Subject: Dancing toy robot with remote control

Hello,

We mould plastic parts and assemble toys, and we want a line of our own to fill our presses outside the season. We'd like you to design a remote-controlled dancing toy robot with its handset, for children from three years up. We plan 100,000 a year.

It should look like an armoured humanoid with lit eyes, talk and play tunes. It must travel forwards and back on hard household floors at 0.2 m/s or more, turn, and dance so that arms and legs visibly swing. One hand must hold a 20 g accessory; the other arm carries a make-believe blaster that fires nothing. Children will force the arms round by hand, and that mustn't break anything. It should also start without the handset and react to a hand waved in front of it.

Standing with arms down, it has to fit a carton space 310 mm high, 240 mm wide and 110 mm deep. Robot and handset with cells may weigh 700 g together. The handset is for small hands: 95 x 60 x 30 mm at most, on two AA cells (IEC LR6).

The robot runs at 3.7 V from a built-in rechargeable supply, for 0.9 hours a charge. It charges from our 5 V lead with a 3.5 x 1.35 mm barrel plug. Toy standards EN 71-1 and EN IEC 62115 apply. The handset's cells must need a tool to reach, and no loose screw may be left over.

Our toolroom builds moulds that open in one direction; we can afford a side core on one piece, no more. Assembly is by hand with screwdrivers, and nothing on the line should need skilled fitting. We're aiming at 11 US dollars for the complete set, ex works.

Please tell us openly where you fall short.

Kind regards,
Product manager

# The design

**What has to move, and with how many motors**

The brief asks for travel, turning and swinging limbs at 11 dollars, so I settle the number of motors first. A robot that really steps must stand on one foot. With the feet's seams 41 mm from the middle and boots reaching about 31 mm inward, the body would have to shift about 10 mm sideways at every step. That takes sideways joints as well as hips and shoulders: six small motors or more, about 100 g at 17 g each, with their gears and drivers.

I choose two motors, one in each foot, each driving a hidden wheel. Together they slide the robot. When they pull unevenly, they swing passive legs, and the legs swing the arms. One motor in the chest would be cheaper still, but it couldn't steer without another mechanism.

**The foot drive**

I allow 90 g for the handset, which leaves about 490 g, or 4.8 N, on two feet. The wheel stands 25 mm behind the hip and a free roller 28 mm in front. I estimate 1.4 N on each driven tyre.

A size 130 motor gives 0.0005 N m at 9,600 rpm. Four 10:26 stages give 45.7:1. At 90% a stage the wheel gets 0.0005 x 45.7 x 0.656 = 0.015 N m, or 1.4 N at the 11 mm tyre radius. At the 0.5 A current limit it is 2.0 N, so the tyre slips before the motor stalls. Speed is pi x 0.022 x 210/60 = 0.24 m/s.

Three stages would save a gear, but need about 10:36. The output gear's tip radius grows from 6.8 to 9.3 mm. With the same 1.7 mm for clearance and wall, the case reaches 11 mm below the axle, which is the floor. Four small stages leave 2.5 mm, and climb from the axle to a motor at ankle height.

The motor lies across the boot. The gear case isn't mirrored: one plate, one cover and one sole serve both feet. Gears and case are acetal, the tyres TPE. The roller has such a tyre too, because it must grip sideways: uneven pulling should stride the legs before it steers.

**Legs that swing and still hold the body up**

Each thigh is 42 mm between hip and knee and swings 20 degrees each way, so the feet part by 2 x 42 x sin 20 = 29 mm. A link 12 mm behind the thigh makes a parallelogram and keeps the sole flat. If the legs could swing the same way together, the body would sink forwards or back until they met their stops. A see-saw rocker between the hip levers therefore forces them to move oppositely.

One hairpin spring on the rocker brings the legs back. It must be light, since the tyres' pull has to overcome it. I estimate 33 N mm of preload at the hips, and a full stride from a floor friction coefficient of about 0.45.

Play matters here. The link's two eyes have 0.08 mm each: 0.16/12 is 0.8 degrees, or 2 mm at the head, 141 mm above the hip. So these pivots run on steel pins. A 5 mm steel shaft ties both thighs together, and its lock nut is drawn up to a shoulder, so nobody has to set it. The hip levers are acetal and run in glass-filled PBT bearings.

**Arms that a child can force**

A third motor for the arms loses to two acetal push rods. Each runs from a 7.5 mm throw on the hip lever to a 6.3 mm throw on the shoulder crank, so the arm swings about 24 degrees against its leg.

A rigid crank wouldn't survive play. I estimate that the rod buckles at 0.47 N m, which is 3.6 N at the claw's tip, 130 mm from the shoulder axis. So a sprung, toothed clutch sits in each shoulder. It has to hold a level arm with the accessory, about 0.053 N m, of which the accessory makes 0.02 x 9.81 x 0.12 = 0.024. I set it to slip at an estimated 0.10 to 0.18 N m. Its twelve teeth are only 0.4 mm high, because the disc must slide on its flats while they carry the torque. Elbows and wrist hold by squeezed O-rings.

**Shells for moulds that open one way**

At 100,000 a year the bodywork is injection moulded. ABS takes paint and thread-forming screws. Torso, head and arms split front from back; the legs split inner from outer. Cranks, studs and necks lie in the seams, and the legs' pins run square to theirs, so their seats need no side cores. Main walls are 1.8 mm, with about 1 degree of draft. The ear pod is the exception: it is grooved outside and hollow along its axis, so it gets the one slide. The two upper-arm halves change places between left and right, which saves two moulds. The visor and windows are polycarbonate.

**Power, sound and wires**

A 3.7 V, 0.5 Ah pouch cell lies behind a screwed cover in the chest, with the speaker, switch and charge socket in the back. The main board sits in front of it and lower down, with its sockets facing the open front. Behind the chest windows are two infrared emitters and a receiver, between two push buttons.

Each motor has two wires. They pass through the waist, under the hip through a slot in the thigh, and down the knee with slack. The arms have none.

The handset's AA cells lie side by side under a door. Its screw has a 1.6 mm neck in a 1.9 mm hole, so the 2.3 mm thread can't drop out.

**Putting it together**

Feet, legs, arms and head are built first. The back half of the torso lies open and takes the electrics, rocker, legs, arms and head in turn. All plugs go in, the sensor ribbon last; its fold lets the front be held 60 mm away. Then six screws close chest and pelvis, and the forearm shield is glued on. For service the same six screws open the body again, but the thighs stay shut, since their screws lie under glued panels. The cell has no hatch, so replacing it means opening the chest.

**Check against the brief**

- Carton space: met. The robot is about 276 mm high, 215 wide and 95 deep with its feet together, against 310, 240 and 110.
- Mass: met by estimate, 580 g with handset and cells, of the 700 g allowed.
- Handset: met, 84 x 52 x 24.8 mm within 95 x 60 x 30, on two LR6 cells.
- Speed: met by calculation, 0.24 m/s for the 0.2 asked. Turning, by driving the feet oppositely, is to be tested.
- Dancing: to be tested. On floors more slippery than about 0.45 the stride gets shorter.
- Supply and charging plug: met, a 3.7 V cell and a 5 V socket for the 3.5 x 1.35 mm plug.
- 0.9 hours: missed if it drives without a pause, otherwise to be tested. It allows 0.5/0.9 = 0.56 A on average. Both motors running take 0.70 A, and eyes and logic about 0.1 A, so the motors may run about 65% of the time, less with loud sound. Driving nonstop needs a cell of at least 0.8 x 0.9 = 0.72 Ah, plus the sound's share; its room in the chest has to be worked out.
- 20 g accessory: partly missed. The clutch holds it, but a level arm puts 53 x 7.5/6.3 = 63 N mm on the hips against the spring's 33. Standing still, the feet's gear drag has to hold the rest, (63 - 33)/(2 x 42) = 0.36 N at each tyre, which must be measured; when the robot is lifted, the arm sinks by its swing, and it may do so while driving. The thumb's grip is to be tested. A spring that held the arm would keep the legs still below a friction coefficient of 63/(2 x 1.4 x 42) = 0.54, so I ask the buyer: may a raised arm sink when the robot is picked up or drives?
- Forced arms: to be tested. The clutch relies on grease; dry, I expect 0.32 N m, still below the rod's limit.
- Armoured humanoid: met, as drawn from helmet to boots.
- Lit eyes, speech, tunes, starting without the handset and reacting to a hand: provided for, to be tested.
- Blaster: met, a dummy that fires nothing.
- EN 71-1 and EN IEC 62115: to be tested. The door needs a screwdriver and keeps its screw.
- Tooling: met. One piece has a side core.
- Labour: partly missed. Most joints are screwed, pressed, snapped or glued, but leads and cell springs are soldered, and the thumb's screw needs a set torque. The electrics and contacts must be bought with leads and springs already soldered on, at a higher price, and the thumb's screw driven with a preset torque screwdriver. Press fits, glue and the hip shaft's nut also go beyond screwdrivers: they need a hand press, a glue dispenser and a 5.5 mm nut driver. The plug on the handset's contacts can't pass their 1.1 mm slots, so the battery bay's floor needs an opening for it.
- 100,000 a year: the moulded processes suit it, but press hours and the time to assemble a set, with its 67 screws, have to be worked out.
- 11 dollars: not costed. Two motors, common foot parts and shared upper arms serve it; bought parts, moulding and labour must be priced before release.

Some smaller weaknesses stay open. The head can rock by 2 mm; whether the link's eyes can be held closer is to be settled with the toolroom. The heel, 2 mm above the floor, may sink by 1.2 mm with creep, which a long test under load must confirm. The right cuff passes the thigh panel at about 0.45 mm and may brush it, so its 49 mm diameter must shrink.

The model below doesn't have these changes yet. The larger cell, the slimmer cuff and the opening for the handset's plug hold up its release, as the moulds for the tray, the cell's cover, the cuff and the handset's back depend on them; the soldered parts and the tools need only be there when the line starts.

design.py (build123d, millimetres) builds the pieces and their assembly, and ends with product, the parts list, where each made piece names the folder of its shop programs. Part 1 of 4:

FILE: design.py
"""Remote-controlled dancing toy robot with its handset. It faces -y; its own left is +x."""

import cmath
import math
from bisect import bisect
from functools import cache
from itertools import accumulate

from build123d import *


# ---------------------------------------------------------------- mouldings and their screws
WALL = 1.8
THIN = 1.6  # wall of the smaller shells
RIB = 1.3
DRAFT, RIB_DRAFT = 1, 0.6
PLAY = 0.1  # a side, where pieces locate each other
RUN = 0.25  # on the diameter, where they turn
CLOSE_RUN = 0.08  # the same on the steel pins of the legs, whose play would rock the body
LEAD_IN = 0.4  # chamfer at the mouth of a hole and the tip of a pin
FAR, DEEP = 45, 40  # reach of cuts and ribs: beyond the deepest shell
SCREW = 2.3  # thread-forming
PILOT, CLEAR, SINK = 1.9, 2.5, 5  # pilot, clearance and counterbore
BOSS, SHOULDER, TOWER = 5, 7, 7.6
SPIGOT, SEAT = 1, 1.6  # a boss enters its tower; floor under a screw head
PEG = 3  # of glued trim
COLLAR_SCREW_L, COLLAR_SCREW_D = 5, 6.8

# ---------------------------------------------------------------- axes
SHOULDER_AT, SHOULDER_TILT = (42, 216), 15  # x, z; the axis rises outward
ARM_POSE = 7  # the arms hang this far forward
ELBOW_AT, ELBOW_TILT = (79.6, 191), 2  # x, z
WRIST_DROP = 66  # from the elbow
WRIST_SWING, THUMB_SWING = 90, 30
HIP, KNEE = (0, 134), (3, 92)  # y, z
HIP_SWING = 20
LINK_OFFSET = 12  # the parallelogram's link, behind hip and knee
THIGH_X, BOOT_X = 38, 41  # their seams
AXLE, WHEEL_D = (25, 11), 22  # y, z
ROLLER_AT, ROLLER_D = (-28, 6), 12

# ---------------------------------------------------------------- head: rows of (z, half width, depth, fullness)
HELMET_FRONT = ((226.5, 9.8, 17.4, 2.5), (228, 12.6, 19, 2.4), (232, 16.8, 20, 2.3), (239, 20.3, 20.6, 2.3), (247, 21.8, 22, 2.3),
                (257, 22, 22.4, 2.3), (263, 20.4, 20, 2.2), (270, 15.2, 14.5, 2.1), (273.5, 10, 9.5, 2), (275, 5, 5, 2))
HELMET_BACK = tuple((z, half, deep, n) for (z, half, _, n), deep in zip(HELMET_FRONT, (12, 15, 18.5, 21, 22, 22, 20, 14.5, 9.5, 5)))
HELMET_SCREWS = [(-11.5, 263, 4), (11.5, 263, 4)]  # x, z, and where the bosses meet
VISOR = [(0, 236.2), (7.5, 236.5, 12), (15.4, 239, 2), (17, 244, 8), (17.7, 253.3, 1), (14.6, 259.2, 1), (0, 260.1)]
VISOR_SUNK, VISOR_BEVEL, VISOR_INSIDE, VISOR_BASE = 0.7, 1.2, 3.2, 6
HELMET_CREST = [(0, 267.3), (2, 267.3), (3.3, 270.3), (6.2, 269.3), (10, 272), (11, 277), (6.7, 277), (3.3, 272.8), (0, 273)]
CHIN_MARK = [(4.8, 228.4), (3.6, 234.6)]
EAR_Z, EAR_SEAT, EAR_D, EAR_CAP, EAR_OUT, EAR_NECK = 251.5, 21, 17.5, 13, 7.7, 11
NECK_HALF, NECK_FLANGE, NECK_FOOT = 8, 11, 221.4
SADDLE_Z = 225.6
EYE_POSTS, EYE_FACE, EYES = [(0, 264), (0, 232.4)], 9, (8, 251)
EYE_BOARD = [(4.5, 229.2, 1), (4.5, 242, 1), (12.5, 242, 1), (12.5, 257, 1), (4.5, 257, 1), (4.5, 267.4, 1)]
SMALL_BOARD_T, BOARD_T = 1.2, 1.6

# ---------------------------------------------------------------- torso
TRUNK_FRONT = ((136, 26.6, 15.5, 2.6), (148, 26.6, 17.2, 2.6), (153, 26.6, 17.2, 2.6), (156, 26.2, 18.6, 2.6), (159, 28.6, 20.5, 2.6), (164, 33.8, 22.6, 2.6),
               (171, 37.8, 24.8, 2.6), (177, 39.4, 26, 2.6), (182, 40, 26.7, 2.6), (189, 43.8, 27.4, 2.6), (196, 49, 27.8, 2.6), (205, 54, 27, 2.6),
               (216, 56, 23, 2.6), (226, 54, 16, 2.6), (233, 48, 8.5, 2.6), (238, 42, 3, 2.6))
TRUNK_BACK = tuple((z, half, deep, n) for (z, half, _, n), deep in
                   zip(TRUNK_FRONT, (15.5, 17.2, 17.2, 18.6, 20.5, 23.5, 27, 29, 30, 31, 31.5, 31, 28, 20.5, 11, 3)))
WAIST_ROWS, WAIST_INSET = 11, 2.1  # the waist follows the trunk's lower rows, under the chest
CHEST_TOP = [(36.6, 236.2, 2), (22.6, 234.3, 3), (19.2, 230.2, 6), (12.6, SADDLE_Z, 6)]
CHEST_HEM = [(50, 182.5), (36.5, 182.5, 3), (21.2, 173, 6), (18.3, 166, 7), (11.5, 160.4, 14), (0, 158.2, 25)]
CHEST_BAND = [(34, 231.3), (28, 232), (21.9, 218.4), (16.4, 208.1), (13.5, 206), (8.6, 207.6), (7.8, 205.6), (17.2, 201.2), (21.9, 210.4), (27.4, 214), (36.4, 216.2)]
CHEST_SHIELD = [(0, 168.3, 18), (8, 170.2, 12), (14, 176, 16), (17.6, 185.5, 25), (18.3, 194.2, 8), (16.2, 198.8), (5.6, 203.8)]
COLLAR = [(21.6, 229), (18.2, 223, 20), (11.2, 213.8, 10), (6.2, 210.6, 5), (-6.2, 210.6, 5), (-11.2, 213.8, 10), (-18.2, 223, 20), (-21.6, 229),
          (-19, 228.4), (-11.6, 220.2, 14), (0, 216.8, 18), (11.6, 220.2, 14), (19, 228.4)]
CHEST_SCREWS = [(35, 195, 11), (31.5, 226, 2)]
TOP_BUTTON, TOP_BUTTON_Z, TOP_BUTTON_FACE = [(4, -3.5, 0.5), (4.9, 3.5, 0.5)], 202, 29.4
HEX_BUTTON, HEX_BUTTON_Z, HEX_BUTTON_FACE = [(2.5, -4.2, 0.5), (5.2, 0, 0.5), (2.5, 4.2, 0.5)], 174, 27.6
BUTTON_STOPS = (24.8, 22.8)  # inside faces that the top and the hexagon button bear on
BUTTON_PLAY, TACT_TRAVEL = 0.3, 0.25  # before a stem meets its switch, and from there on
WINDOW_Z, WINDOW_PITCH, WINDOW_D, EYE_WINDOW_D = 192.3, 10, 6.2, 7
WINDOW_SEAT, WINDOW_FACE = 25, 28.2
SENSOR_FACE, SENSOR_POSTS = 16.5, [(-10.5, 183), (10.5, 183), (-11.6, 204), (11.6, 204)]
SENSOR_BOARD = [(7, 168, 1), (15, 176, 1), (15, 207.5, 1)]
MAIN_FACE, MAIN_AT = 10.6, 181  # the main board's rear face, behind the seam, and its height
MAIN_BOARD = [(21, -17, 2), (30, -7.5, 2), (30, 10, 2), (26, 17, 2)]
MAIN_POSTS = [(23.4, 191.3), (18.5, 167.5)]  # on the cell tray, on the waist's back
WAIST = [(4.6, 140.4, 3), (4.6, 149, 1), (45, 149), (45, 189), (18, 189, 2), (16.5, 176, 5), (14, 168, 5), (9, 164.5, 5)]
WAIST_CUPS = [(24, 184, 14.5), (0, 145, 8.4)]  # x, z, and the end of the chest's or the pelvis's post
WAIST_GROOVES = [[(41, 178), (31, 174.6, 10), (24, 176.4)], [(37, 172), (30, 170.3, 10), (21, 173)], [(34, 165.5), (27, 166, 10), (19, 169.5)]]
WAIST_STUD, WAIST_STUD_WAY = (32, 169), -32
PELVIS_FRONT = ((112, 30, 6.5, 2.6), (118, 33, 10.2, 2.6), (123, 35, 12.6, 2.6), (134, 36, 15.8, 2.6), (143, 35, 17.2, 2.6), (147, 30.5, 17.2, 2.6),
                (150.5, 27, 17.2, 2.6), (153, 26.7, 17.2, 2.6), (159, 26.7, 17.2, 2.6))
PELVIS_BACK = ((112, 30, 7, 2.6), (118, 33, 10.5, 3), (123, 35, 14.2, 3.4), (128, 35.6, 18.2, 3.8), (134, 36, 19.6, 4), (143, 35, 19.3, 3.8), (147, 30.5, 18.2, 3),
               (150.5, 27, 17.2, 2.6), (153, 26.7, 17.2, 2.6), (159, 26.7, 17.2, 2.6))
PELVIS_SIDE, PELVIS_TOP = 28.2, 153.8
BELT = ((154, 25.6, 16.6, 2.6), (155.2, 26.4, 17.4, 2.6), (157.2, 23.4, 15.6, 2.6))
PELVIS_FOOT = [(3.2, 115.3, 2.5), (9.5, 118.8, 3), (PELVIS_SIDE, 121.8, 2.5)]
PELVIS_PLATES = [[(3.6, 136), (3.8, 116), (9.6, 117.6), (16.2, 136.1, 30), (23.5, 146), (13.6, 146.4)], [(22.5, 149.2), (22.5, 152), (9.8, 151.6), (12, 148.8)]]
PELVIS_KEEL = [(1.6, 114.6), (1.6, 137.2), (6.6, 141.6), (10, 146.8), (6.4, 151.2)]
PELVIS_BADGE = [(2.8, 144), (5, 146.8), (2.8, 149.4)]
PELVIS_SCREWS = [(-8.5, 124.2, 1), (8.5, 124.2, 1)]
HANDLE, HANDLE_HOLE = [(20, 215, 4), (26.5, 223, 4), (26.5, 230.5, 4), (21, 236.4, 4)], (16, 224.5, 231)
HANDLE_FACE, HANDLE_DEEP, HANDLE_POSTS = 29, 7.5, [(-14, 219.5), (14, 219.5)]

# ---------------------------------------------------------------- electrics in the back, all
SPEAKER_Z, SPEAKER_FACE, SPEAKER_D, SPEAKER_OPEN, SPEAKER_RIM = 202, 25.7, 28, 24.4, 1.1
GRILLE_PITCH, GRILLE_SLOTS = 4, (13, 19, 21, 19, 13)
PANEL_Z, PANEL_FACE = 176, 30.3
SWITCH_X, SOCKET_X, LAMP_X = -8, 3.5, 11  # seen from behind
SWITCH_BODY, SWITCH_TRAVEL, SOCKET_SIDE, SOCKET_NOSE = (8.6, 4.4, 4.5), 2, 6.5, 5.5
TRAY_FACE, TRAY_T, TRAY_POSTS, TRAY_RIBS = 20.3, 1.5, [(-23.4, 198.5), (23.4, 198.5), (0, 185)], (-3.3, 7.5)
CELL, CELL_Z, CELL_TAPE, CELL_ROOM, CELL_LEADS = (37, 25, 6), 203, 0.3, 0.6, 208  # room: all round, for it to swell
COVER_T = 1.2
TACT_W, TACT_BODY, TACT_H = 6, 3.5, 5
PLUGS = {"left motor": (4, -14.1, 2), "right motor": (-4, -14.1, 2), "cell": (-26.6, 2.4, 2), "eyes": (8.5, 13.8, 1), "sensors": (0, 13.8, 1),
         "speaker": (11.5, -13.8, 1), "panel": (-23, -7.2, 1)}  # on the main board, clear of the push rods: X, Y, pitch
SENSOR_PLUG, EYE_PADS, REMOTE_PLUG = (0, 184), (0, 239), (-22, -19.2)  # where the small boards' leads end

# ---------------------------------------------------------------- hip linkage, all
BEARING_X, BEARING_T, BEARING_R, BEARING_TAB = 24.6, 4.2, (7.25, 3.45), 9.5
HIP_JOURNAL, HIP_PLAY, HIP_FLATS, HIP_KEY, HIP_FACE = 10, 0.12, 7.6, 3, 29  # the last is the thigh's inner face
SHAFT_D, SHAFT_HEAD, SHAFT_SLOT, SHAFT_THREAD = 5, (9, 2), 1.2, (3, 6)  # the shaft through both hips
SHAFT_SEAT, SHAFT_BOSS = 7, 8  # its seats lie this far out from the thighs' seams
SHAFT_WASHER, NUT_FLATS, NUT_H = (3.2, 9, 0.8), 5.5, 4  # ISO 7093 and ISO 10511, M3
LEVER_X, LEVER_T, LEVER_HUB = 20.3, 2.5, 7.4
HIP_WIRE_R, HIP_WIRE_SLOT = 9.2, 4.8  # the motor's lead passes under the hip, by a slot that takes its plug
LINK_X, LINK_T, LINK_W, LINK_BOSS = 32.7, 4, 5, 5.6
LEG_PIN, LEG_PIN_L, LINK_PIN_X = 3, 28, 39  # the steel pins of knee and link, and the middle of the latter
PIVOT_D, PIVOT_HEAD, PIVOT_SHANK = 3.6, (5.6, 1), (2.6, 4.6)  # the headed pin of a link's upper eye and a push rod's lower one
ROD_X, ROD_T, ROD_PIN, EYE_PLAY, LEVER_THROW, CRANK_THROW = 17.3, 2.6, 4.4, 0.15, 7.5, 6.3
ROCKER_Y, ROCKER_T, ROCKER_BALL, ROCKER_BELLY = 10, 3, 4, 4.8
CENTRING_R, CENTRING_WIRE, CENTRING_PITCH, CENTRING_TURNS = 4.3, 1.2, 1.25, 2.5
CENTRING_LEG, CENTRING_LEAN, CENTRING_FACE = 16, 10, 12.15  # its legs lean together; the coil's front, behind the seam
CENTRING_STOP, CENTRING_PEG, CENTRING_PEG_D = 8.5, 14, 3  # along a leg: the pelvis's stop, and the rocker's peg

# ---------------------------------------------------------------- shoulder: s out along its axis, t up across it
ARMOUR = ((0.4, -20.8, 20.8, 19.3, 2.2), (2, -23.3, 23.2, 20.8, 2.2), (5, -25, 24.4, 22.2, 2.2), (13, -26.2, 26, 23.8, 2.2), (24, -24.9, 25.5, 23.2, 2.2),
          (35, -20.1, 20, 19, 2.2), (43, -13.2, 11, 12.5, 2.2), (48, -6, 1, 4.5, 2.2))  # s, -t at the top, -t at the bottom, depth, fullness
ARMOUR_BEVEL, BEVEL_DRAFT = [(55, 11.4), (8, -34.2)], 20
ARMOUR_SCREWS, LUG = [(8, -18.5, 0), (35, 12.3, 0), (21, 16.8, 0)], 1.5  # two lugs of the upper arm, the crest's tab
BALL_AT, BALL_D, BALL_CUT = (23.4, -7.3), 37, 13
ARM_NECK = ((0.3, -8.3, 8.3, 8.3, 2), (5, -10, 6.6, 8.5, 2), (10, -14.5, 4.6, 9.5, 2), (17, -19, 2, 11, 2))  # up from the elbow
CREST_CENTRE, CREST_R, CREST_HALF, CREST_ARC, CREST_BASE = (18.4, 3.2), 31.2, 8.2, 42, 12  # from the shoulder's centre
CRANK_FOOT, CRANK_BARREL, CRANK_D, CRANK_END, CRANK_PIN = -21.5, 12.4, 10, 18.5, 7.5
SPINDLE_ROOT, SPINDLE, SPINDLE_FLATS = 8, 7, 5
RING_HUB, RING_SIDE, RING_FROM, RING_TO = 12, 19, 2.5, 6.5
CLUTCH_FACE, CLUTCH_D, CLUTCH_T, CLUTCH_TEETH, TOOTH = 4.3, 15.6, 2.2, 12, (2.4, 0.4)  # shallow teeth, as the disc must slide on its flats under the torque
CLUTCH_SPRING_D, CLUTCH_WIRE = 11.8, 1.2

# ---------------------------------------------------------------- forearms and hands, down from the elbow
FOREARM = ((-48, 22.5, 22.5, 2.1), (-37, 22.7, 22.7, 2.1), (-20, 20.8, 20.8, 2.1), (-10, 17.5, 17.5, 2.1), (-6.8, 14.2, 14.2, 2.1), (-5.5, 11.8, 11.8, 2.1))
CLAW_FOREARM = ((-56, 21.3, 21.3, 2.1), *FOREARM)
GUN_FOREARM = ((-65.5, 19, 19, 2.1), (-63, 20.7, 20.7, 2.1), (-57, 21.7, 21.7, 2.1), *FOREARM)
COLLAR_R = (9.4, 11.6)
JOURNAL, ELBOW_FLANGE, WRIST_NECK = 13, 14.8, 17  # elbow and wrist
CORD, CORD_ROOM = 2, 1.65  # of the O-rings whose friction holds them, free and squeezed
STUD_DROP, STUD_D, STUD_OUT = -30.5, 12.4, 26.6
FOREARM_SCREWS = [(0, -17, 9), (0, -44, 11)]
CLAW_ARM_LINE = [(8.6, -8), (8.6, -20.5, 3), (-7.7, -30, 3), (-7.7, -54.8)]
GUN_ARM_LINES = [(15.4, -10.6), (11.6, -11.4, 2), (11.6, -25, 3), (10.6, -27.5)], [(12.6, -50), (12.6, -56, 2.5), (20, -55.5)]
OGIVE = [(0.6, -50.2), (2.8, -40), (3.7, -28), (5.7, -19, 10), (3.8, -13.5, 12), (0.6, -9.6)]
SHIELD = [(0, -61.4, 1.5), (6.8, -57, 14), (11.5, -49, 20), (14, -40.8, 0.7), (8.6, -38.5), (8.5, -30), (10, -28, 0.7), (7.3, -18.5, 0.7), (5, -28), (4.1, -40), (2.6, -50, 6), (0, -53.5, 1)]
SHIELD_PEGS, SHIELD_BASE, TRIM, TRIM_RIM = [(-8.5, -45), (8.5, -45)], 14, 1.5, 1.1
CUFF_D, CUFF_H, CUFF_HOOK = 49, 9.5, (12.5, 14.5, 16.6, 3)  # hook: inside, outside, tip, half width
LAUNCHER_TIERS, BARRELS, BARREL_D, BARREL_RING, BARREL_END = ((33.2, -9.2), (28, -18.2)), 6, 5.6, 8.8, -23.2
LAUNCHER_FLANGE, LAUNCHER_FLUTES = 35.6, 12
PALM = [(-15.5, 0), (-18.5, -7, 4), (-18.7, -16.5, 3), (-13, -20.3, 3), (-5.5, -18.5, 2), (-2.5, -12, 2), (2.5, -8.6), (7, -9.6), (11.5, -11, 3), (16.6, -7.5, 2), (16.6, 0)]
PALM_HALF, KNUCKLE, CLAW_SCREW = 10.6, (-12.3, -14), (-5.5, -5, 0)
PALM_PLATE = [(-14.8, -0.6), (-2, -0.6), (-5.6, -11, 3), (-5, -15.6), (-6.8, -17.8), (-12.3, -18.6), (-17, -14), (-17.6, -7.2, 3)]
THUMB_PLATE = [(7.4, -1.2), (13.6, -1.2), (15.4, -7.6), (11.4, -10.2), (6.2, -7.4)]
FINGER = [(-16.3, -9.8, 2), (-16.3, -18), (-14.8, -21), (-14, -26.5, 3), (-9, -30.5), (0, -33.3), (7, -34.3, 2), (10.8, -32.3, 1.6), (11, -28.3, 1.6),
          (4.5, -29), (-1.5, -26), (-6, -21), (-7.8, -17), (-7.8, -9.8, 2)]
FINGER_STEP = [(-11.6, -32), (-5.4, -25), (-8.2, -21), (-4, -20.6), (14, -26), (14, -30.2), (2, -30.2), (-0.4, -31.6), (1, -36)]  # sunk, between the joint and the tip's pad
FINGER_T, FINGER_JOINT, FINGER_PEG = 5.9, (-10.3, -25), 5
THUMB = [(-4, 4, 3.9), (4, 4, 3.9), (4, -9.5), (5.4, -12.8), (-3.7, -19.3), (-7.8, -16.1), (-8.6, -11.9), (-4, -8.2)]
THUMB_AT, THUMB_OPEN, THUMB_HALF = (10.8, -6), 22, 4.5
THUMB_GRIP, THUMB_TAKE_UP = 0.01, 0.3  # its screw can draw the cheeks this much closer
WRIST_LUG = 2  # half width

# ---------------------------------------------------------------- legs: rows of (z, front y, rear y, outer depth, inner depth, fullness[, that of the front])
THIGH = ((99.5, -17.5, 20, 16, 15, 3.4), (102, -19, 21, 17.8, 16.5, 3.3), (106, -19.4, 21.3, 19.3, 18.2, 3.1), (114, -18.2, 21, 20.4, 18.6, 2.9),
         (123, -16, 20, 19, 18.3, 2.8), (134, -13.5, 18.8, 15.2, 16, 2.8), (141, -11.3, 16.6, 11.8, 13.5, 2.8), (145.3, -7.8, 12.4, 8.4, 10.2, 2.8), (147.5, -2.5, 5.5, 3.6, 4.5, 2.6))
HIP_RECESS = 37
TONGUE, TONGUE_HALF = (-6.2, 9.2, 85.6), 9  # front, rear, bottom
THIGH_SCREWS, PANEL_PEGS = [(-6, 118, -2), (3, 110, 6)], [(8.5, 131, 12), (5, 120, 16.5)]
THIGH_PANEL, THIGH_PANEL_BASE = [(-4.5, 143, 2), (-10.6, 135.3, 1), (-9.8, 130), (-10.6, 118, 20), (-6.5, 104.5, 2), (9, 104.5, 2), (13, 118, 20), (12, 135, 3), (6, 143, 2)], 4
PANEL_FIELD = [(-3.4, 140, 2), (-7.8, 134.4, 2), (-8.2, 118, 18), (-4.8, 107, 2), (7.3, 107, 2), (10.6, 118, 18), (9.7, 134.2, 2), (5, 140, 2)]
BOOT = ((2, -43, 45, 31, 28, 3.4, 2.8), (5, -45.5, 47, 34.5, 30, 3.3, 2.7), (10, -47, 48, 36, 30.8, 3.2, 2.6), (20, -47, 47, 36.5, 30.5, 3.1, 2.55), (30, -43, 44.5, 35, 28.3, 2.9, 2.35),
        (38, -34, 42, 33.2, 26.6, 2.7, 2), (45, -23.5, 39.5, 32.6, 26, 2.6, 1.9), (50, -15, 37.5, 32, 25.6, 2.6, 2.2), (57, -11.5, 34, 29.6, 24.6, 2.6, 2.4), (70, -12, 27.5, 22.5, 22, 2.7, 2.6),
        (82, -13, 23, 15.8, 20, 3, 3), (90, -14.3, 22, 14.6, 19.2, 3.4, 3.4), (101, -12.5, 21, 14, 18.8, 3.4, 3.4))
BOOT_RIM = [(-20, 90.8), (3, 99, 8), (28, 89.7)]
KNEE_BOSS, KNEE_EARS, KNEE_NOTCHES = 18, ((15.2, 19.6), (20, 25.5)), 10  # ears: from, to; outer and inner
ANKLE, ANKLE_D, ANKLE_H, ANKLE_SEATS, ANKLE_PEG, ANKLE_NOTCHES = (8, 40.5), 21, 7.5, (32, 25), 7, 10
BOOT_SCREWS = [(-36.5, 13.7, 14), (38, 21.5, 13), (15.5, 79, 7)]
TOE_BAND = [(-50, 35.8), (-35, 36.3), (-29, 37.7), (-27.6, 34), (-26.5, 30.8), (-22.5, 30.2), (-15.5, 24), (-6, 19.5), (-1, 21), (-2, 27.5), (52, 28.5), (52, 15),
            (10, 13.5), (-9, 11.5), (-13, 15.5), (-21, 20), (-27.5, 21), (-30.5, 26), (-34, 30.5), (-38, 32.5), (-50, 32)]
INSTEP, INSTEP_HALF = [(-40, 34.4), (-12.8, 34.4), (-12.8, 50.6), (-40, 50.6)], 6.5
INSTEP_CREASE = [(-15.8, 48.9), (-17.4, 46.6), (-19.8, 41.5, 6), (-16, 35.5, 10), (-8, 29.5)]
TOE_PANEL = [(-50, 22.1), (-44.2, 22.1), (-32, 24.3), (-32, 23.6), (-38.7, 22.4), (-41, 13.2), (-50, 12.8)]
TOE_PANEL_FRONT = [(12, 15), (18, 10.5), (18.2, -1), (18.9, -1), (22.1, 14), (26, 14), (26, FAR), (12, FAR)]  # z, and out from the seam; it opens outward
SKID, SKID_W = [(-44.6, 2.9), (-41, 1.3, 3), (-38, 1.3, 0.6), (-38, 3.4), (-44.6, 3.4)], 8  # its nose is a ramp
SOLE = [(0, -37.1, 0), (10, -36.9, 2), (19, -28, 3), (23, -10, 5), (23, 32, 3), (12, 38.8, 3), (0, 39, 0)]  # x, y
SOLE_Z, SOLE_T, SOLE_LEDGE = 2.3, 2, 7
HEEL_LEDGE = 37.5  # y from which the boot bears on the sole's rear tab, behind the wheel
ROLLER_W, ROLLER_HUB, AXLE_D, ROLLER_PIN = 14, 8.6, 2, 20

# ---------------------------------------------------------------- foot drive, all
MODULE, SHIFT, BACKLASH = 0.5, 0.35, 0.1
CLOSER = 0.06  # off each centre distance: under load the gears part by the play on their pins
PINION, WHEEL, STAGES = 10, 26, 4  # teeth, the same in every stage
STAGE_WAYS = (270, 310, 330, 330)  # from each pinion to its wheel
GEAR_FACE, GEAR_STEP, GEAR_FLOOR, GEAR_PIN, GEAR_PIN_L = 2.6, 3, 1.4, 1.5, 10
CASE_X, CASE_T, CASE_ROOM = 6.5, 1.5, 14.4  # its parting from the boot's seam, its plate, its depth inside
CASE = [(-7, 4.6, 3.5), (27, 4.6), (29, 19, 5), (20, 41, 5), (-4, 41, 5), (-7, 26, 8)]
CASE_BELLY, CASE_WALL, CASE_LIP, CASE_SCREWS = 17, 1.2, 1, [(-3.6, 8), (9, 8), (21.2, 28.5)]
MOTOR_D, MOTOR_FLATS, MOTOR_L, MOTOR_SHAFT, MOTOR_BOSS, MOTOR_TAIL = 20.1, 15.1, 25, 9, 6.1, (10, 2)  # size 130
MOTOR_TABS, MOTOR_TORQUE, MOTOR_PEAK, MOTOR_RPM = 6.6, 0.0005, 0.00074, 9600  # N m and rpm; the peak at its H-bridge's limit of 0.5 A
CRADLE, CRADLE_WALL = 12, 1.4
HUB_D, TYRE_W, AXLE_L, AXLE_CHAMFER, AXLE_COLLAR, PRESS = 17, 8, 26, 0.25, (3.2, 0.8), 0.02
PRESS_STOP = (1.2, 0.8)  # the floor that a shaft's end is pressed down to: its vent and thickness

# ---------------------------------------------------------------- handset
REMOTE, REMOTE_AT = (84, 52), (134, -62)
REMOTE_FRONT, REMOTE_BACK = 6, 18  # depths
REMOTE_PANEL = (32.3, -19, 17.7)
REMOTE_SCREWS = [(x, y, -5) for x in (-37, 37) for y in (-21, 21)]
CLUSTER, CLUSTER_KEY = (18.8, 5.4), (3, 2.8)
UP_KEY = [(3.7, 4.5), (7.4, 7.7), (6, 9.2)]
SIDE_KEY = [(4.8, -2.6), (8.4, -5.9), (10.6, -4.2), (10.6, 4.2), (8.4, 5.9), (4.8, 2.6)]
MIDDLE_KEYS = [[(6, 6.5), (6, 8.6), (4, 10.7)], [(0, -1.3), (5.4, 1.5), (5.4, 4), (4.4, 4.9)], [(4.2, -9.3), (6, -6.4), (5.4, -5.1)]]
SMALL_KEY, ROW_KEYS = (4.4, 2), [(-16.2, -7.2), (16.2, -7.2), *((10.7 * k, -12.8) for k in range(-2, 3))]
KEYPAD, KEYPAD_T, KEY_TOP, KEY_TRAVEL = (64, 38), 1.1, 6.8, 0.35
PILL_D, PILL_T = 3, 0.5
REMOTE_BOARD, REMOTE_BOARD_TOP, REMOTE_PEGS = (66, 44), 2.9, [(-29, -15.5), (29, -15.5)]
REMOTE_STUDS = [(x, y) for x in (-22, 0, 22) for y in (-10, 10)]
BAY, BAY_FLOOR = (30.2, 14.8), 1.8  # for two IEC LR6 cells
DOOR, DOOR_T, DOOR_TONGUE = (-36, 39.4, 16.2), 1.5, (2, 5)  # its two ends and half width; the tongue's reach and half width
DOOR_SCREW, DOOR_CUP, DOOR_SEAT, DOOR_NECK = (35.3, 0), (7.2, 2), 0.6, (1.6, 3)  # the neck of its captive screw
AA_D, AA_L, AA_Y = 14.3, 50.3, 7.35  # IEC LR6
CONTACT_T, CONTACT_HALF, CONTACT_H, CONTACT_TAB, CONTACT_GUIDE, CONTACT_GUIDE_H = 0.3, 6, 14.4, (1.5, 2.8), 1.1, 1.5
CELL_SPRING_D, CELL_SPRING_WIRE, CELL_SPRING_L = 5, 0.5, 6.3  # well inside the 7 mm flat of the minus pole


# ---------------------------------------------------------------- solids that the pieces are built from
# A moulding lies with its parting on Z = 0 and leaves its mould along Z.


def tan(degrees):
    return math.tan(math.radians(degrees))


def polar(radius, degrees, about=(0, 0)):
    return about[0] + radius * math.cos(math.radians(degrees)), about[1] + radius * math.sin(math.radians(degrees))


def flipped(points):
    return [(-p[0], *p[1:]) for p in points[::-1]]


def paired(points):
    """The points and their mirror images: a whole outline from its right half, or places on both sides."""
    return [*points, *flipped([p for p in points if p[0]])]


def oblong(x0, x1, y0, y1, radius=0):
    return [(x0, y0, radius), (x1, y0, radius), (x1, y1, radius), (x0, y1, radius)]


def outline_edges(points, z=0, inset=0):
    """Lines and arcs round (x, y) or (x, y, corner radius), set in by inset."""
    spots = [complex(*p[:2]) for p in points]
    hand = math.copysign(1, sum((a.conjugate() * b).imag for a, b in zip(spots, spots[1:] + spots[:1])))
    at, corners = lambda p: Vector(p.real, p.imag, z), []
    for k, p in enumerate(spots):
        come, go = ((b - a) / abs(b - a) for a, b in ((spots[k - 1], p), (p, spots[(k + 1) % len(spots)])))
        turn = cmath.phase(go / come)
        left = 1j * (come + go) / abs(come + go)
        p += hand * inset * left / math.cos(turn / 2)
        if len(points[k]) < 3 or not points[k][2]:
            corners.append([p])
            continue
        radius = max(points[k][2] - inset * hand * math.copysign(1, turn), 0.3)
        reach = radius * math.tan(abs(turn) / 2)
        corners.append([p - come * reach, p + left * math.copysign(radius / math.cos(turn / 2) - radius, turn), p + go * reach])
    edges = []
    for here, there in zip(corners, corners[1:] + corners[:1]):
        if len(here) == 3:
            edges.append(Edge.make_three_point_arc(*map(at, here)))
        edges.append(Edge.make_line(at(here[-1]), at(there[0])))
    return edges


def outline(points, z=0, inset=0):
    return Wire(outline_edges(points, z, inset))


def prism(points, z0, z1, draft=0, inset=0):
    """The outline from z0 to z1, narrowing toward z1 by draft (widening, if that is negative)."""
    if not draft:
        return Solid.extrude(Face(outline(points, z0, inset)), (0, 0, z1 - z0))
    return Solid.make_loft([outline(points, z0, inset), outline(points, z1, inset + abs(z1 - z0) * tan(draft))], ruled=True)


def peg(at, d, z0, z1, draft=0):
    """A round pin, d across at z0, narrowing toward z1 by draft."""
    foot = Plane((*at, z0), z_dir=(0, 0, z1 - z0))
    if not draft:
        return Solid.make_cylinder(d / 2, abs(z1 - z0), foot)
    return Solid.make_cone(d / 2, d / 2 - abs(z1 - z0) * tan(draft), abs(z1 - z0), foot)


def turned(profile, at=Location()):
    """The profile (radius, z[, corner radius]) revolved about Z."""
    return Solid.revolve(Face(outline(profile)).moved(Rot(90, 0, 0)), 360, Axis.Z).moved(at)


def led_in(at, d, z0, z1, draft=0, lead=LEAD_IN):
    """A peg with a chamfer at z0: the flared mouth of a hole, or, if lead is negative, the tip of a pin."""
    r, land = d / 2, z0 + math.copysign(lead, z1 - z0)
    return turned([(0, z0), (r + lead, z0), (r, land), (r - abs(z1 - land) * tan(draft), z1), (0, z1)], Pos(*at))


def lying(profile, at, degrees):
    """The same, lying in the parting from at toward degrees, with its seam underneath."""
    return turned(profile, Plane((*at, 0), x_dir=(0, 0, -1), z_dir=(*polar(1, degrees), 0)).location)


def strip(path, width):
    """The outline of a band along a path of (x, y) or (x, y, bend radius)."""
    spots, sides = [complex(*p[:2]) for p in path], ([], [])
    for k, p in enumerate(spots):
        ways = [(b - a) / abs(b - a) for a, b in zip(spots[max(k - 1, 0):k + 1], spots[max(k - 1, 0) + 1:k + 2])]
        turn, left = cmath.phase(ways[-1] / ways[0]), 1j * sum(ways) / abs(sum(ways))
        for side, way in zip(sides, (1, -1)):
            q = p + way * left * width / 2 / math.cos(turn / 2)
            side.append((q.real, q.imag, path[k][2] - way * math.copysign(width / 2, turn) if len(path[k]) > 2 else 0))
    return sides[0] + sides[1][::-1]


def lever(a, ra, b, rb, z0, z1, draft=0):
    """Two round ends and the web between them."""
    way = math.degrees(math.atan2(b[1] - a[1], b[0] - a[0]))
    side = math.degrees(math.acos((ra - rb) / math.dist(a, b)))

    def rim(z, less):
        one, two = ([Vector(*polar(r - less, way + t, c), z) for t in turns] for c, r, turns in ((a, ra, (side, 180, -side)), (b, rb, (-side, 0, side))))
        return Wire([Edge.make_three_point_arc(*one), Edge.make_line(one[2], two[0]), Edge.make_three_point_arc(*two), Edge.make_line(two[2], one[0])])

    return Solid.make_loft([rim(z0, 0), rim(z1, abs(z1 - z0) * tan(draft))], ruled=True)


def even(rows, count):
    """Rows at even steps, on curves that pass through the given ones and never overshoot them."""
    steps = [math.hypot(b[0] - a[0], max(abs(v - u) for u, v in zip(a[1:4], b[1:4]))) for a, b in zip(rows, rows[1:])]
    rates = [[(v - u) / h for u, v in zip(a, b)] for a, b, h in zip(rows, rows[1:], steps)]
    slopes = [rates[0], *([2 * p * q / (p + q) if p * q > 0 else 0 for p, q in zip(a, b)] for a, b in zip(rates, rates[1:])), rates[-1]]
    run, out = [0, *accumulate(steps)], []
    for i in range(count):
        s = i * run[-1] / (count - 1)
        k = min(bisect(run, s), len(steps)) - 1
        h = steps[k]
        t = (s - run[k]) / h
        out.append([(1 + 2 * t) * (1 - t) ** 2 * a + t * (1 - t) ** 2 * h * p + t * t * (3 - 2 * t) * b + t * t * (t - 1) * h * q
                    for a, b, p, q in zip(rows[k], rows[k + 1], slopes[k], slopes[k + 1])])
    return out


def set_in(rows, inset):
    """The rows of the surface that lies inset below the given one (above it, if negative)."""
    fine, out = even(rows, 600), []
    low, high = rows[0][0] + 0.98 * inset, rows[-1][0] - 0.98 * inset
    inner, outer = (min, max) if inset > 0 else (max, min)
    for y in (low + (r[0] - rows[0][0]) * (high - low) / (rows[-1][0] - rows[0][0]) for r in fine[::12] + fine[-1:]):
        near = [(r, math.copysign(math.sqrt(inset ** 2 - (r[0] - y) ** 2), inset)) for r in fine if abs(r[0] - y) < abs(inset)]
        out.append((y, outer(r[1] + d for r, d in near), inner(r[2] - d for r, d in near), inner(r[3] - d for r, d in near), *near[len(near) // 2][0][4:]))
    return out


def section(row, slope, shear, base):
    """Half an outline at height y, x0 to x1 wide and deep from the parting; the fullness is 2 for an ellipse;
    a second one holds for the side of x0."""
    y, x0, x1, deep, *fullness = row
    half = (x1 - x0) / 2
    lean = min(slope * deep, 0.6 * half)
    turns = [(k * math.pi / 240, 2 / fullness[0 if k < 120 else -1]) for k in range(241)]
    rise = [math.sin(t) ** n if 0 < k < 240 else 0 for k, (t, n) in enumerate(turns)]
    fine = [complex(x0 + half + (half - lean * r) * math.copysign(abs(math.cos(t)) ** n, math.cos(t)), base + (deep - base) * r) for (t, n), r in zip(turns, rise)]
    run = [0, *accumulate(abs(b - a) for a, b in zip(fine, fine[1:]))]
    spots = [(bisect(run, s := run[-1] * k / 14) - 1, s) for k in range(1, 14)]
    points = [fine[0], *(fine[i] + (fine[i + 1] - fine[i]) * (s - run[i]) / (run[i + 1] - run[i]) for i, s in spots), fine[-1]]
    ways = [Vector(-lean, -way * shear * deep, way * deep).normalized() * (run[-1] / 14) for way in (1, -1)]
    return Edge.make_spline([Vector(p.real, y - shear * p.imag, p.imag) for p in points], ways, parameters=list(range(15)), scale=False)


@cache
def skin(rows, inset=0, base=0):
    """A drafted half body lofted along Y through rows of (y, x0, x1, depth, fullness), from the plane Z = base."""
    count = max(2 * len(rows), 12)
    rows = even(set_in(rows, inset) if inset else rows, count)
    near = [(rows[max(k - 1, 0)], rows[min(k + 1, count - 1)]) for k in range(count)]
    steep = [min(math.hypot(1, max(abs(b[1] - a[1]), abs(b[2] - a[2])) / (b[0] - a[0])), 4) for a, b in near]
    sections = [section(r, tan(1.5) * s, tan(DRAFT) * (2 * k / (count - 1) - 1), base) for k, (r, s) in enumerate(zip(rows, steep))]
    face = Shell.make_loft([Wire([s]) for s in sections]).faces()[0]
    *rails, first, last = face.edges().sort_by(lambda e: (e @ 0.5).Z)
    chords = [Edge.make_line(e @ 0, e @ 1) for e in (first, last)]
    return Solid(Shell([face, Face(Wire([first, chords[0]])), Face(Wire([last, chords[1]])), Face(Wire([*rails, *chords]))])).fix()


def centred(rows):
    """Rows from (y, half width, depth, fullness)."""
    return tuple((y, -half, half, deep, n) for y, half, deep, n in rows)


def room(rows, wall=WALL):
    return skin(rows, wall, -0.5)


def relief(rows, outlines, height, reach=FAR):
    """Panels that stand height above the skin."""
    return (Compound([prism(o, -1, reach, RIB_DRAFT, -0.15) for o in outlines]) & skin(rows, -height)).solids()


def recess(rows, outlines, depth):
    """What is cut away to sink panels and lines into the skin."""
    return (Compound([prism(o, -1, FAR, -RIB_DRAFT, 0.1) for o in outlines]) - skin(rows, depth)).solids()


def bevel_tool(rows, points, low, high):
    """An upright form with a sloping band that follows the skin, between two rings of (inset, height over the skin)."""
    face, rings = skin(rows).faces().filter_by(GeomType.BSPLINE)[0], []
    counts = [2 + round(edge.length / 5) for edge in outline_edges(points)]
    for inset, height in (low, high):
        hits = [[face.find_intersection_points(Axis(edge @ (k / n), (0, 0, 1)))[0] for k in range(n + 1)] for edge, n in zip(outline_edges(points, 0, inset), counts)]
        rings.append(Wire([Edge.make_spline([p + (0, 0, height / abs(normal.Z)) for p, normal in run]) for run in hits]))
    return Solid.make_loft([outline(points, -1, low[0]), *rings, outline(points, FAR, high[0])], ruled=True)


def raised_plate(rows, points, height, slope=0.8):
    """A raised plate with bevelled edges, slope wide for each millimetre that they rise."""
    return (bevel_tool(rows, points, (-slope * (height / 2 + 0.3), -0.3), (slope * (height / 2 + 0.3), height + 0.3)) & skin(rows, -height)).solids()


def sunk_plate(rows, points, depth, slope=0.7, over=0):
    """What is cut away to sink a plate or a line with bevelled edges, into the skin or into a plate that stands over it."""
    return (bevel_tool(rows, points, (0.3 * slope, over - depth - 0.3), (-slope * (depth + 0.3), over + 0.3)) - skin(rows, depth - over)).solids()


def rib(points, z0=-1):
    """Stands on the inside of a shell, with its free edge at z0."""
    return prism(points, z0, DEEP, -RIB_DRAFT)


def pilot(at, z0, z1):
    return peg(at, PILOT, z0, z1, RIB_DRAFT)


def post(at, z0):
    """A boss for a thread-forming screw, from its end at z0 to the inside of a shell."""
    return peg(at, BOSS, z0, DEEP, -RIB_DRAFT) - pilot(at, z0, FAR)


def above(solid):
    return solid & prism(oblong(-300, 300, -300, 300), 0, 2 * FAR)


def screwed(outside, hollow, places, heads, gap=0, short=0):
    """Adds the bosses that join two half shells: counterbored towers on the side of the screw heads, spigots with pilot
    holes on the other. A place is (x, y, how far into that other half they meet); gap is half of what they clamp between them,
    and short is how far the spigots stop short of their seats."""
    ends = [(p[:2], gap + (-p[2] if heads else p[2])) for p in places]
    tips = [(at, z - 2 * gap - SPIGOT + short) for at, z in ends if z < 2 * gap + SPIGOT]  # spigots that pass the parting
    with BuildPart() as out:
        add(outside)
        if heads:
            if proud := [peg(at, TOWER, z, 0, -RIB_DRAFT) for at, z in ends if z < 0]:
                add(proud)
            add([peg(at, SINK, z + SPIGOT + SEAT, FAR, -RIB_DRAFT) for at, z in ends], mode=Mode.SUBTRACT)
        elif tips:
            add([peg(at, BOSS, z, 0, -RIB_DRAFT) for at, z in tips])
    with BuildPart() as core:
        add(hollow)
        if heads:
            add([peg(at, TOWER, z, DEEP, -RIB_DRAFT) for at, z in ends], mode=Mode.SUBTRACT)
            r, through = BOSS / 2 + PLAY, SPIGOT + SEAT + 0.4
            socket = [(0, -0.4), (r + 0.5, -0.4), (r + 0.5, 0), (r, 0.5), (r, SPIGOT), (CLEAR / 2, SPIGOT), (CLEAR / 2, through), (0, through)]  # with a lead-in
            add([turned(socket, Pos(*at, z)) for at, z in ends])
        else:
            if tips:
                add([pilot(at, z, 0) for at, z in tips])
            add([post(at, z - 2 * gap - SPIGOT + short) for at, z in ends], mode=Mode.SUBTRACT)
            if gap:
                add([peg(at, SHOULDER, z, DEEP, -RIB_DRAFT) - peg(at, BOSS - 1, 0, FAR) for at, z in ends], mode=Mode.SUBTRACT)
    return out.part, core.part


def screw_seats(frame, places, gap=0):
    """Where the screws of screwed() sit, given the place of the half that has their heads."""
    return [frame * Pos(x, y, gap - meet + SPIGOT + SEAT) for x, y, meet in places]


def flatted(d, flats, z0, z1, draft=0):
    """A round shaft with two flats that face along Y."""
    return peg((0, 0), d, z0, z1, draft) & prism(oblong(-d, d, -flats / 2, flats / 2), z0, z1, draft)


def both_sides(solids):
    return [s for solid in solids for s in (solid, solid.mirror(Plane.YZ))]


def shelled(outside, hollow):
    """A shell is its outside form less the form of its core."""
    with BuildPart() as shell:
        add(outside)
        add(hollow, mode=Mode.SUBTRACT)
    return shell.part


def other_hand(piece):
    with BuildPart() as image:
        add(piece)
        mirror(about=Plane.YZ, mode=Mode.REPLACE)
    return image.part


# ---------------------------------------------------------------- head
# Front and back shells are drawn as the robot's elevation: X across, Y up from the floor, Z out from the seam.


@cache
def helmet_forms(back):
    rows = centred(HELMET_BACK if back else HELMET_FRONT)
    cheeks = oblong(-EAR_SEAT, EAR_SEAT, 200, 300)
    with BuildPart() as outside:
        add(skin(rows))
        add(relief(rows, [paired(HELMET_CREST)], 0.9))
        if not back:
            add(raised_plate(rows, paired(CHIN_MARK), 0.6))
            add(bevel_tool(rows, paired(VISOR), (0.3, -VISOR_SUNK - 0.2), (-VISOR_BEVEL, 0.2)) - skin(rows, VISOR_SUNK + 0.1), mode=Mode.SUBTRACT)
        add(prism(cheeks, -1, FAR, DRAFT), mode=Mode.INTERSECT)  # seats of the ear pods
        add(prism(oblong(-NECK_HALF, NECK_HALF, NECK_FOOT + 1, SADDLE_Z + 2), 0, NECK_HALF, DRAFT))
        add(prism(oblong(-NECK_FLANGE, NECK_FLANGE, NECK_FOOT, SADDLE_Z - WALL - 2 * PLAY), 0, NECK_FLANGE, DRAFT))
    with BuildPart() as hollow:
        add(room(rows))
        add(prism(cheeks, -1, FAR, DRAFT, WALL), mode=Mode.INTERSECT)
        add(prism(oblong(WALL - NECK_HALF, NECK_HALF - WALL, NECK_FOOT - 1, SADDLE_Z + 5), -1, NECK_HALF - WALL, DRAFT))
        add(lying(oblong(0, EAR_NECK / 2 + PLAY, -EAR_SEAT - 1, EAR_SEAT + 1), (0, EAR_Z), 0))
        if not back:
            add(prism(paired(VISOR), VISOR_BASE, FAR, DRAFT, -0.15))
            add([post(at, EYE_FACE) for at in EYE_POSTS], mode=Mode.SUBTRACT)
    return screwed(outside.part, hollow.part, HELMET_SCREWS, back)


def make_helmet_front():
    return shelled(*helmet_forms(False))


def make_helmet_back():
    return shelled(*helmet_forms(True))


@cache
def visor_forms():
    rows, down = centred(HELMET_FRONT), Pos(0, 0, -VISOR_BASE)
    (_, top), (_, bottom) = EYE_POSTS
    with BuildPart() as outside:
        add(skin(rows, VISOR_SUNK).moved(down) & prism(paired(VISOR), 0, FAR, DRAFT))
        add(skin(rows, WALL + 0.15).moved(down) & prism(oblong(-4.6, 4.6, bottom - 3.7, top + 4.2, 3), 0, FAR, DRAFT))  # tabs
    with BuildPart() as hollow:
        add(room(rows, VISOR_INSIDE).moved(down))
        add(prism(oblong(-30, 30, bottom - 5, top + 6), -1, EYE_FACE - VISOR_BASE + 1))
        add([peg(at, TOWER, EYE_FACE - VISOR_BASE, DEEP, -RIB_DRAFT) for at in EYE_POSTS], mode=Mode.SUBTRACT)  # sleeves under the eye board
        add([peg(at, BOSS + 0.6, 0, DEEP, RIB_DRAFT) for at in EYE_POSTS])
    return outside.part, hollow.part


def make_visor():
    return shelled(*visor_forms())


def ear_core():
    return lying([(0, -FAR / 4), (EAR_NECK / 2 - 1.3, -FAR / 4), (EAR_NECK / 2 - 1.6, EAR_OUT - THIN), (0, EAR_OUT - THIN)], (0, 0), 0)


def make_ear_pod():
    neck, flange, inside = EAR_NECK / 2, EAR_NECK / 2 + 1.5, -WALL - 0.2
    with BuildPart() as pod:
        add(lying([(0, inside - 1.4), (flange, inside - 1.3), (flange, inside - 0.05), (neck, inside), (neck, 0.05), (EAR_D / 2, 0.12), (EAR_D / 2 - 0.2, 2.8, 1),
                   (EAR_CAP / 2 + 0.9, 3), (EAR_CAP / 2 + 0.8, 4.2, 0.4), (EAR_CAP / 2 + 0.1, 4.3), (EAR_CAP / 2 - 0.3, EAR_OUT - 0.4, 2.2), (0, EAR_OUT)], (0, 0), 0))
        add(ear_core(), mode=Mode.SUBTRACT)
    return pod.part


def board(points, holes, thickness, d=CLEAR):
    with BuildPart() as bare:
        add(prism(points, 0, thickness))
        with Locations(*holes):
            Hole(d / 2, 2 * thickness)
    return bare.part


def make_eye_board():
    return board(paired(EYE_BOARD), EYE_POSTS, SMALL_BOARD_T)


# ---------------------------------------------------------------- torso

SHOULDER_AXIS = Pos(*SHOULDER_AT) * Rot(0, 0, SHOULDER_TILT)  # in the elevation: X is s, Y is t
PANEL_INSIDE = PANEL_FACE - WALL


def crank_seat(s0, s1, d):
    return lying(oblong(0, d / 2, s0, s1), (0, 0), 0).moved(SHOULDER_AXIS)


def chest_shell(rows):
    """What the chest's halves share: shoulder faces, the saddle for the neck, the hem over the waist, and the cranks' bearings."""
    sides = paired([polar(80, SHOULDER_TILT - 90, SHOULDER_AT), *CHEST_TOP])
    rib_face = CRANK_FOOT + LEVER_T + 0.35
    strut = -CRANK_BARREL / 2 - 2.6
    bracket = [(rib_face, strut), (0, strut), (0, strut + RIB), (rib_face + 1.5, strut + RIB), (rib_face + 1.5, 25), (rib_face, 25)]  # inner bearing of a crank
    with BuildPart() as outside:
        add(skin(rows))
        add(prism(sides, -1, FAR, DRAFT), mode=Mode.INTERSECT)
    with BuildPart() as hollow:
        add(room(rows))
        add(prism(sides, -1, FAR, DRAFT, WALL), mode=Mode.INTERSECT)
        add(prism(paired([(50, 130), *CHEST_HEM]), -1, FAR, DRAFT))
        add(prism(oblong(-NECK_HALF, NECK_HALF, SADDLE_Z - 4, SADDLE_Z + 2), -1, NECK_HALF + PLAY, DRAFT, -0.15))
        add(both_sides([rib(bracket).moved(SHOULDER_AXIS)]), mode=Mode.SUBTRACT)
        add(both_sides([crank_seat(rib_face - 0.5, rib_face + 2.5, CRANK_BARREL + RUN), crank_seat(-WALL - 1, 1, CRANK_D + RUN)]))
        add([post(at[:2], at[2]) for at in paired(WAIST_CUPS[:1])], mode=Mode.SUBTRACT)
    return outside.part, hollow.part

def shifted(points, x, y):
    return [(p[0] + x, p[1] + y, *p[2:]) for p in points]


BUTTONS = ((TOP_BUTTON, TOP_BUTTON_Z, TOP_BUTTON_FACE, BUTTON_STOPS[0]), (HEX_BUTTON, HEX_BUTTON_Z, HEX_BUTTON_FACE, BUTTON_STOPS[1]))
WINDOWS = ((-WINDOW_PITCH, WINDOW_D), (0, EYE_WINDOW_D), (WINDOW_PITCH, WINDOW_D))


@cache
def chest_front_forms():
    rows = centred(TRUNK_FRONT)
    plain_outside, plain_hollow = chest_shell(rows)
    with BuildPart() as outside:
        add(plain_outside)
        add(raised_plate(rows, paired(CHEST_SHIELD), 0.9) + both_sides(raised_plate(rows, CHEST_BAND, 0.9)))
        add(sunk_plate(rows, COLLAR, 0.7), mode=Mode.SUBTRACT)
    with BuildPart() as hollow:
        add(plain_hollow)
        add([rib(oblong(-7.4, 7.4, z - 4.6, z + 4.6, 1), stop) for _, z, _, stop in BUTTONS], mode=Mode.SUBTRACT)  # seats of the buttons' ears
        add(rib(oblong(-14.6, 14.6, WINDOW_Z - 4.5, WINDOW_Z + 4.5, 4), WINDOW_SEAT), mode=Mode.SUBTRACT)
        add([prism(shifted(paired(cap), 0, z), stop - 1, FAR, DRAFT, -0.2) for cap, z, _, stop in BUTTONS])
        add([peg((x, WINDOW_Z), d + 2 * PLAY, WINDOW_SEAT - 1, FAR, DRAFT) for x, d in WINDOWS])
        add([post(at, SENSOR_FACE) for at in SENSOR_POSTS], mode=Mode.SUBTRACT)
        add(both_sides([rib(oblong(CRANK_FOOT - 0.25 - RIB, CRANK_FOOT - 0.25, -3.5, 3.5)).moved(SHOULDER_AXIS)]), mode=Mode.SUBTRACT)  # keeps the crank in place
    return screwed(outside.part, hollow.part, paired(CHEST_SCREWS), False)


def make_chest_front():
    return shelled(*chest_front_forms())


@cache
def chest_back_forms():
    plain_outside, plain_hollow = chest_shell(centred(TRUNK_BACK))
    panel = oblong(-16, 16, PANEL_Z - 6.7, PANEL_Z + 6.7, 3)
    long, wide, _ = SWITCH_BODY
    pockets = [oblong(x - a / 2, x + a / 2, PANEL_Z - b / 2, PANEL_Z + b / 2) for x, a, b in ((SWITCH_X, long, wide), (SOCKET_X, SOCKET_SIDE, SOCKET_SIDE))]
    with BuildPart() as outside:
        add(plain_outside)
        add(prism(panel, 20, PANEL_FACE, DRAFT))
        add([peg(at, TOWER + 0.6, 20, HANDLE_FACE, DRAFT) for at in HANDLE_POSTS])
    with BuildPart() as hollow:
        add(plain_hollow)
        add(prism(panel, 20, PANEL_INSIDE, DRAFT, THIN))
        add([peg(at, SINK + 0.2, 18, HANDLE_FACE - SEAT, DRAFT) + peg(at, CLEAR, 20, FAR) for at in HANDLE_POSTS])
        add(peg((0, SPEAKER_Z), SPEAKER_D + 2.8, SPEAKER_FACE - 2, DEEP, -RIB_DRAFT) - peg((0, SPEAKER_Z), SPEAKER_OPEN, SPEAKER_FACE, FAR, RIB_DRAFT)
            - peg((0, SPEAKER_Z), SPEAKER_D + 0.3, 0, SPEAKER_FACE), mode=Mode.SUBTRACT)
        add([prism(p, PANEL_INSIDE - 2.5, PANEL_FACE, -DRAFT, -RIB) - prism(p, PANEL_FACE, 0, -DRAFT, -0.05) for p in pockets], mode=Mode.SUBTRACT)
        add([peg((LAMP_X, PANEL_Z), 5.4, PANEL_INSIDE - 2, PANEL_FACE, -DRAFT), *(post(at, TRAY_FACE) for at in TRAY_POSTS)], mode=Mode.SUBTRACT)
        with BuildSketch(Plane.XY.offset(SPEAKER_FACE)):
            for k, length in enumerate(GRILLE_SLOTS):
                with Locations((0, SPEAKER_Z + (k - len(GRILLE_SLOTS) // 2) * GRILLE_PITCH)):
                    SlotOverall(length, 2)
            with Locations((SWITCH_X, PANEL_Z)):
                Rectangle(SWITCH_TRAVEL + 3, 2.5)
        extrude(amount=10)
        add([peg((x, PANEL_Z), d, PANEL_FACE + 1, SPEAKER_FACE, -RIB_DRAFT) for x, d in ((SOCKET_X, SOCKET_NOSE + PLAY), (LAMP_X, 3.04))])
    return screwed(outside.part, hollow.part, paired(CHEST_SCREWS), True)


def make_chest_back():
    return shelled(*chest_back_forms())


@cache
def waist_forms(back):
    rows = centred((TRUNK_BACK if back else TRUNK_FRONT)[:WAIST_ROWS])
    grooves = [strip(path, 0.9) for path in WAIST_GROOVES]
    with BuildPart() as outside:
        add(skin(rows, WAIST_INSET))
        add(prism(paired(WAIST), -1, FAR, DRAFT), mode=Mode.INTERSECT)
        add(skin(centred(BELT)))
        add(recess(rows, grooves + [flipped(g) for g in grooves], WAIST_INSET + 0.6), mode=Mode.SUBTRACT)
        add(both_sides([above(lying([(0, 0), (3.8, 0), (3.6, 5.2, 1), (2, 5.4), (1.8, 5.2), (0, 5.2)], WAIST_STUD, WAIST_STUD_WAY))]))
        add([peg(at[:2], BOSS + 0.4, at[2], FAR, -RIB_DRAFT) for at in paired(WAIST_CUPS)], mode=Mode.SUBTRACT)
    with BuildPart() as hollow:
        add(room(rows, WAIST_INSET + THIN))
        add(both_sides([lying([(0, -2), (2.1, -2), (2, 3.5), (0, 3.5)], WAIST_STUD, WAIST_STUD_WAY)]))
        add([peg(at[:2], TOWER + 0.4, at[2] - SEAT, DEEP, -RIB_DRAFT) - peg(at[:2], CLEAR, 0, FAR) for at in paired(WAIST_CUPS)], mode=Mode.SUBTRACT)
        if back:
            add([post(at, MAIN_FACE) for at in paired(MAIN_POSTS[1:])], mode=Mode.SUBTRACT)
    return outside.part, hollow.part


def make_waist_front():
    return shelled(*waist_forms(False))


def make_waist_back():
    return shelled(*waist_forms(True))


def along_leg(way):
    """A leg of the centring spring, the upper (1) or the lower (-1), seen from behind: X runs along it, from beside the rocker's post."""
    return Rot(0, 0, way * (180 + CENTRING_LEAN)) * Pos(0, -way * CENTRING_R)


CENTRING_L = CENTRING_WIRE + CENTRING_PITCH * (CENTRING_TURNS + CENTRING_LEAN / 180)
CENTRING_LEGS = {-1: CENTRING_FACE + CENTRING_WIRE / 2, 1: CENTRING_FACE + CENTRING_L - CENTRING_WIRE / 2}  # how far each lies behind the seam


def centring_stop(way):
    """The rib that a leg of the centring spring presses on while the rocker doesn't lift it off; a ramp leads the leg in."""
    face, top = CENTRING_WIRE / 2 + 0.01, CENTRING_LEGS[way] - 0.6
    ramp = prism([(0, top - 1), (-way * (face + 1), top - 1), (-way * face, top + 0.1), (0, top + 0.1)], 0, 20).moved(Plane.YZ.location)
    return (rib(oblong(CENTRING_STOP - 0.9, CENTRING_STOP + 0.9, -way * face, -way * (face + 4)), top - 0.4) - ramp).moved(along_leg(way))


@cache
def pelvis_forms(back):
    rows, hip_z = centred(PELVIS_BACK if back else PELVIS_FRONT), HIP[1]
    window = lever((0, 0), BEARING_R[0] - 0.03, (LINK_OFFSET if back else -LINK_OFFSET, 0), BEARING_R[1] - 0.03, 0, 6)  # the screws wedge the hip bearing into it
    rib_face, clear, roof = BEARING_X - 0.15, BEARING_R[0] + 0.25, hip_z + BEARING_TAB + 0.4
    pocket = [(rib_face - RIB, hip_z + clear), (rib_face, hip_z + clear), (rib_face, roof), (PELVIS_SIDE, roof), (PELVIS_SIDE, roof + RIB), (rib_face - RIB, roof + RIB)]
    with BuildPart() as outside:
        add(skin(rows))
        if not back:
            add(both_sides([solid for plate in PELVIS_PLATES for solid in raised_plate(rows, plate, 0.7)]))
            add(raised_plate(rows, paired(PELVIS_KEEL), 1.3))
            add(sunk_plate(rows, paired(PELVIS_BADGE), 0.6, over=1.3), mode=Mode.SUBTRACT)
        add(prism(paired([*PELVIS_FOOT, (PELVIS_SIDE, PELVIS_TOP)]), -1, FAR, DRAFT), mode=Mode.INTERSECT)
    with BuildPart() as hollow:
        add(room(rows))
        add(prism(paired([*PELVIS_FOOT, (PELVIS_SIDE, PELVIS_TOP + 4)]), -1, FAR, DRAFT, WALL), mode=Mode.INTERSECT)
        add(both_sides([window.moved(Plane((BEARING_X, hip_z, 0), x_dir=(0, 0, 1), z_dir=(1, 0, 0)).location)]))
        add(both_sides([prism(oblong(BEARING_X, PELVIS_SIDE + 1, hip_z - HIP_WIRE_R - 1, hip_z - 5), -1, 1.6, DRAFT)]))  # for the motors' leads
        add(post(WAIST_CUPS[1][:2], WAIST_CUPS[1][2]), mode=Mode.SUBTRACT)
        if back:
            add(both_sides([rib(pocket, 2.4), rib(oblong(rib_face - RIB, rib_face, hip_z - 13, hip_z - clear), 2.4)]), mode=Mode.SUBTRACT)  # hold the hip bearings' tabs
            add(post((0, hip_z), ROCKER_Y - ROCKER_T / 2 - 0.15), mode=Mode.SUBTRACT)
            add([peg((0, hip_z), d, z, DEEP, -RIB_DRAFT) - peg((0, hip_z), BOSS - 1, 0, FAR)
                 for d, z in ((SHOULDER, ROCKER_Y + ROCKER_T / 2 + 0.15), (2 * CENTRING_R + 2, CENTRING_FACE + CENTRING_L + 0.15))], mode=Mode.SUBTRACT)  # the centring spring's arbor and seat
            add([centring_stop(way).moved(Pos(0, hip_z)) for way in CENTRING_LEGS], mode=Mode.SUBTRACT)
    return screwed(outside.part, hollow.part, PELVIS_SCREWS, back)


def make_pelvis_front():
    return shelled(*pelvis_forms(False))


def make_pelvis_back():
    return shelled(*pelvis_forms(True))
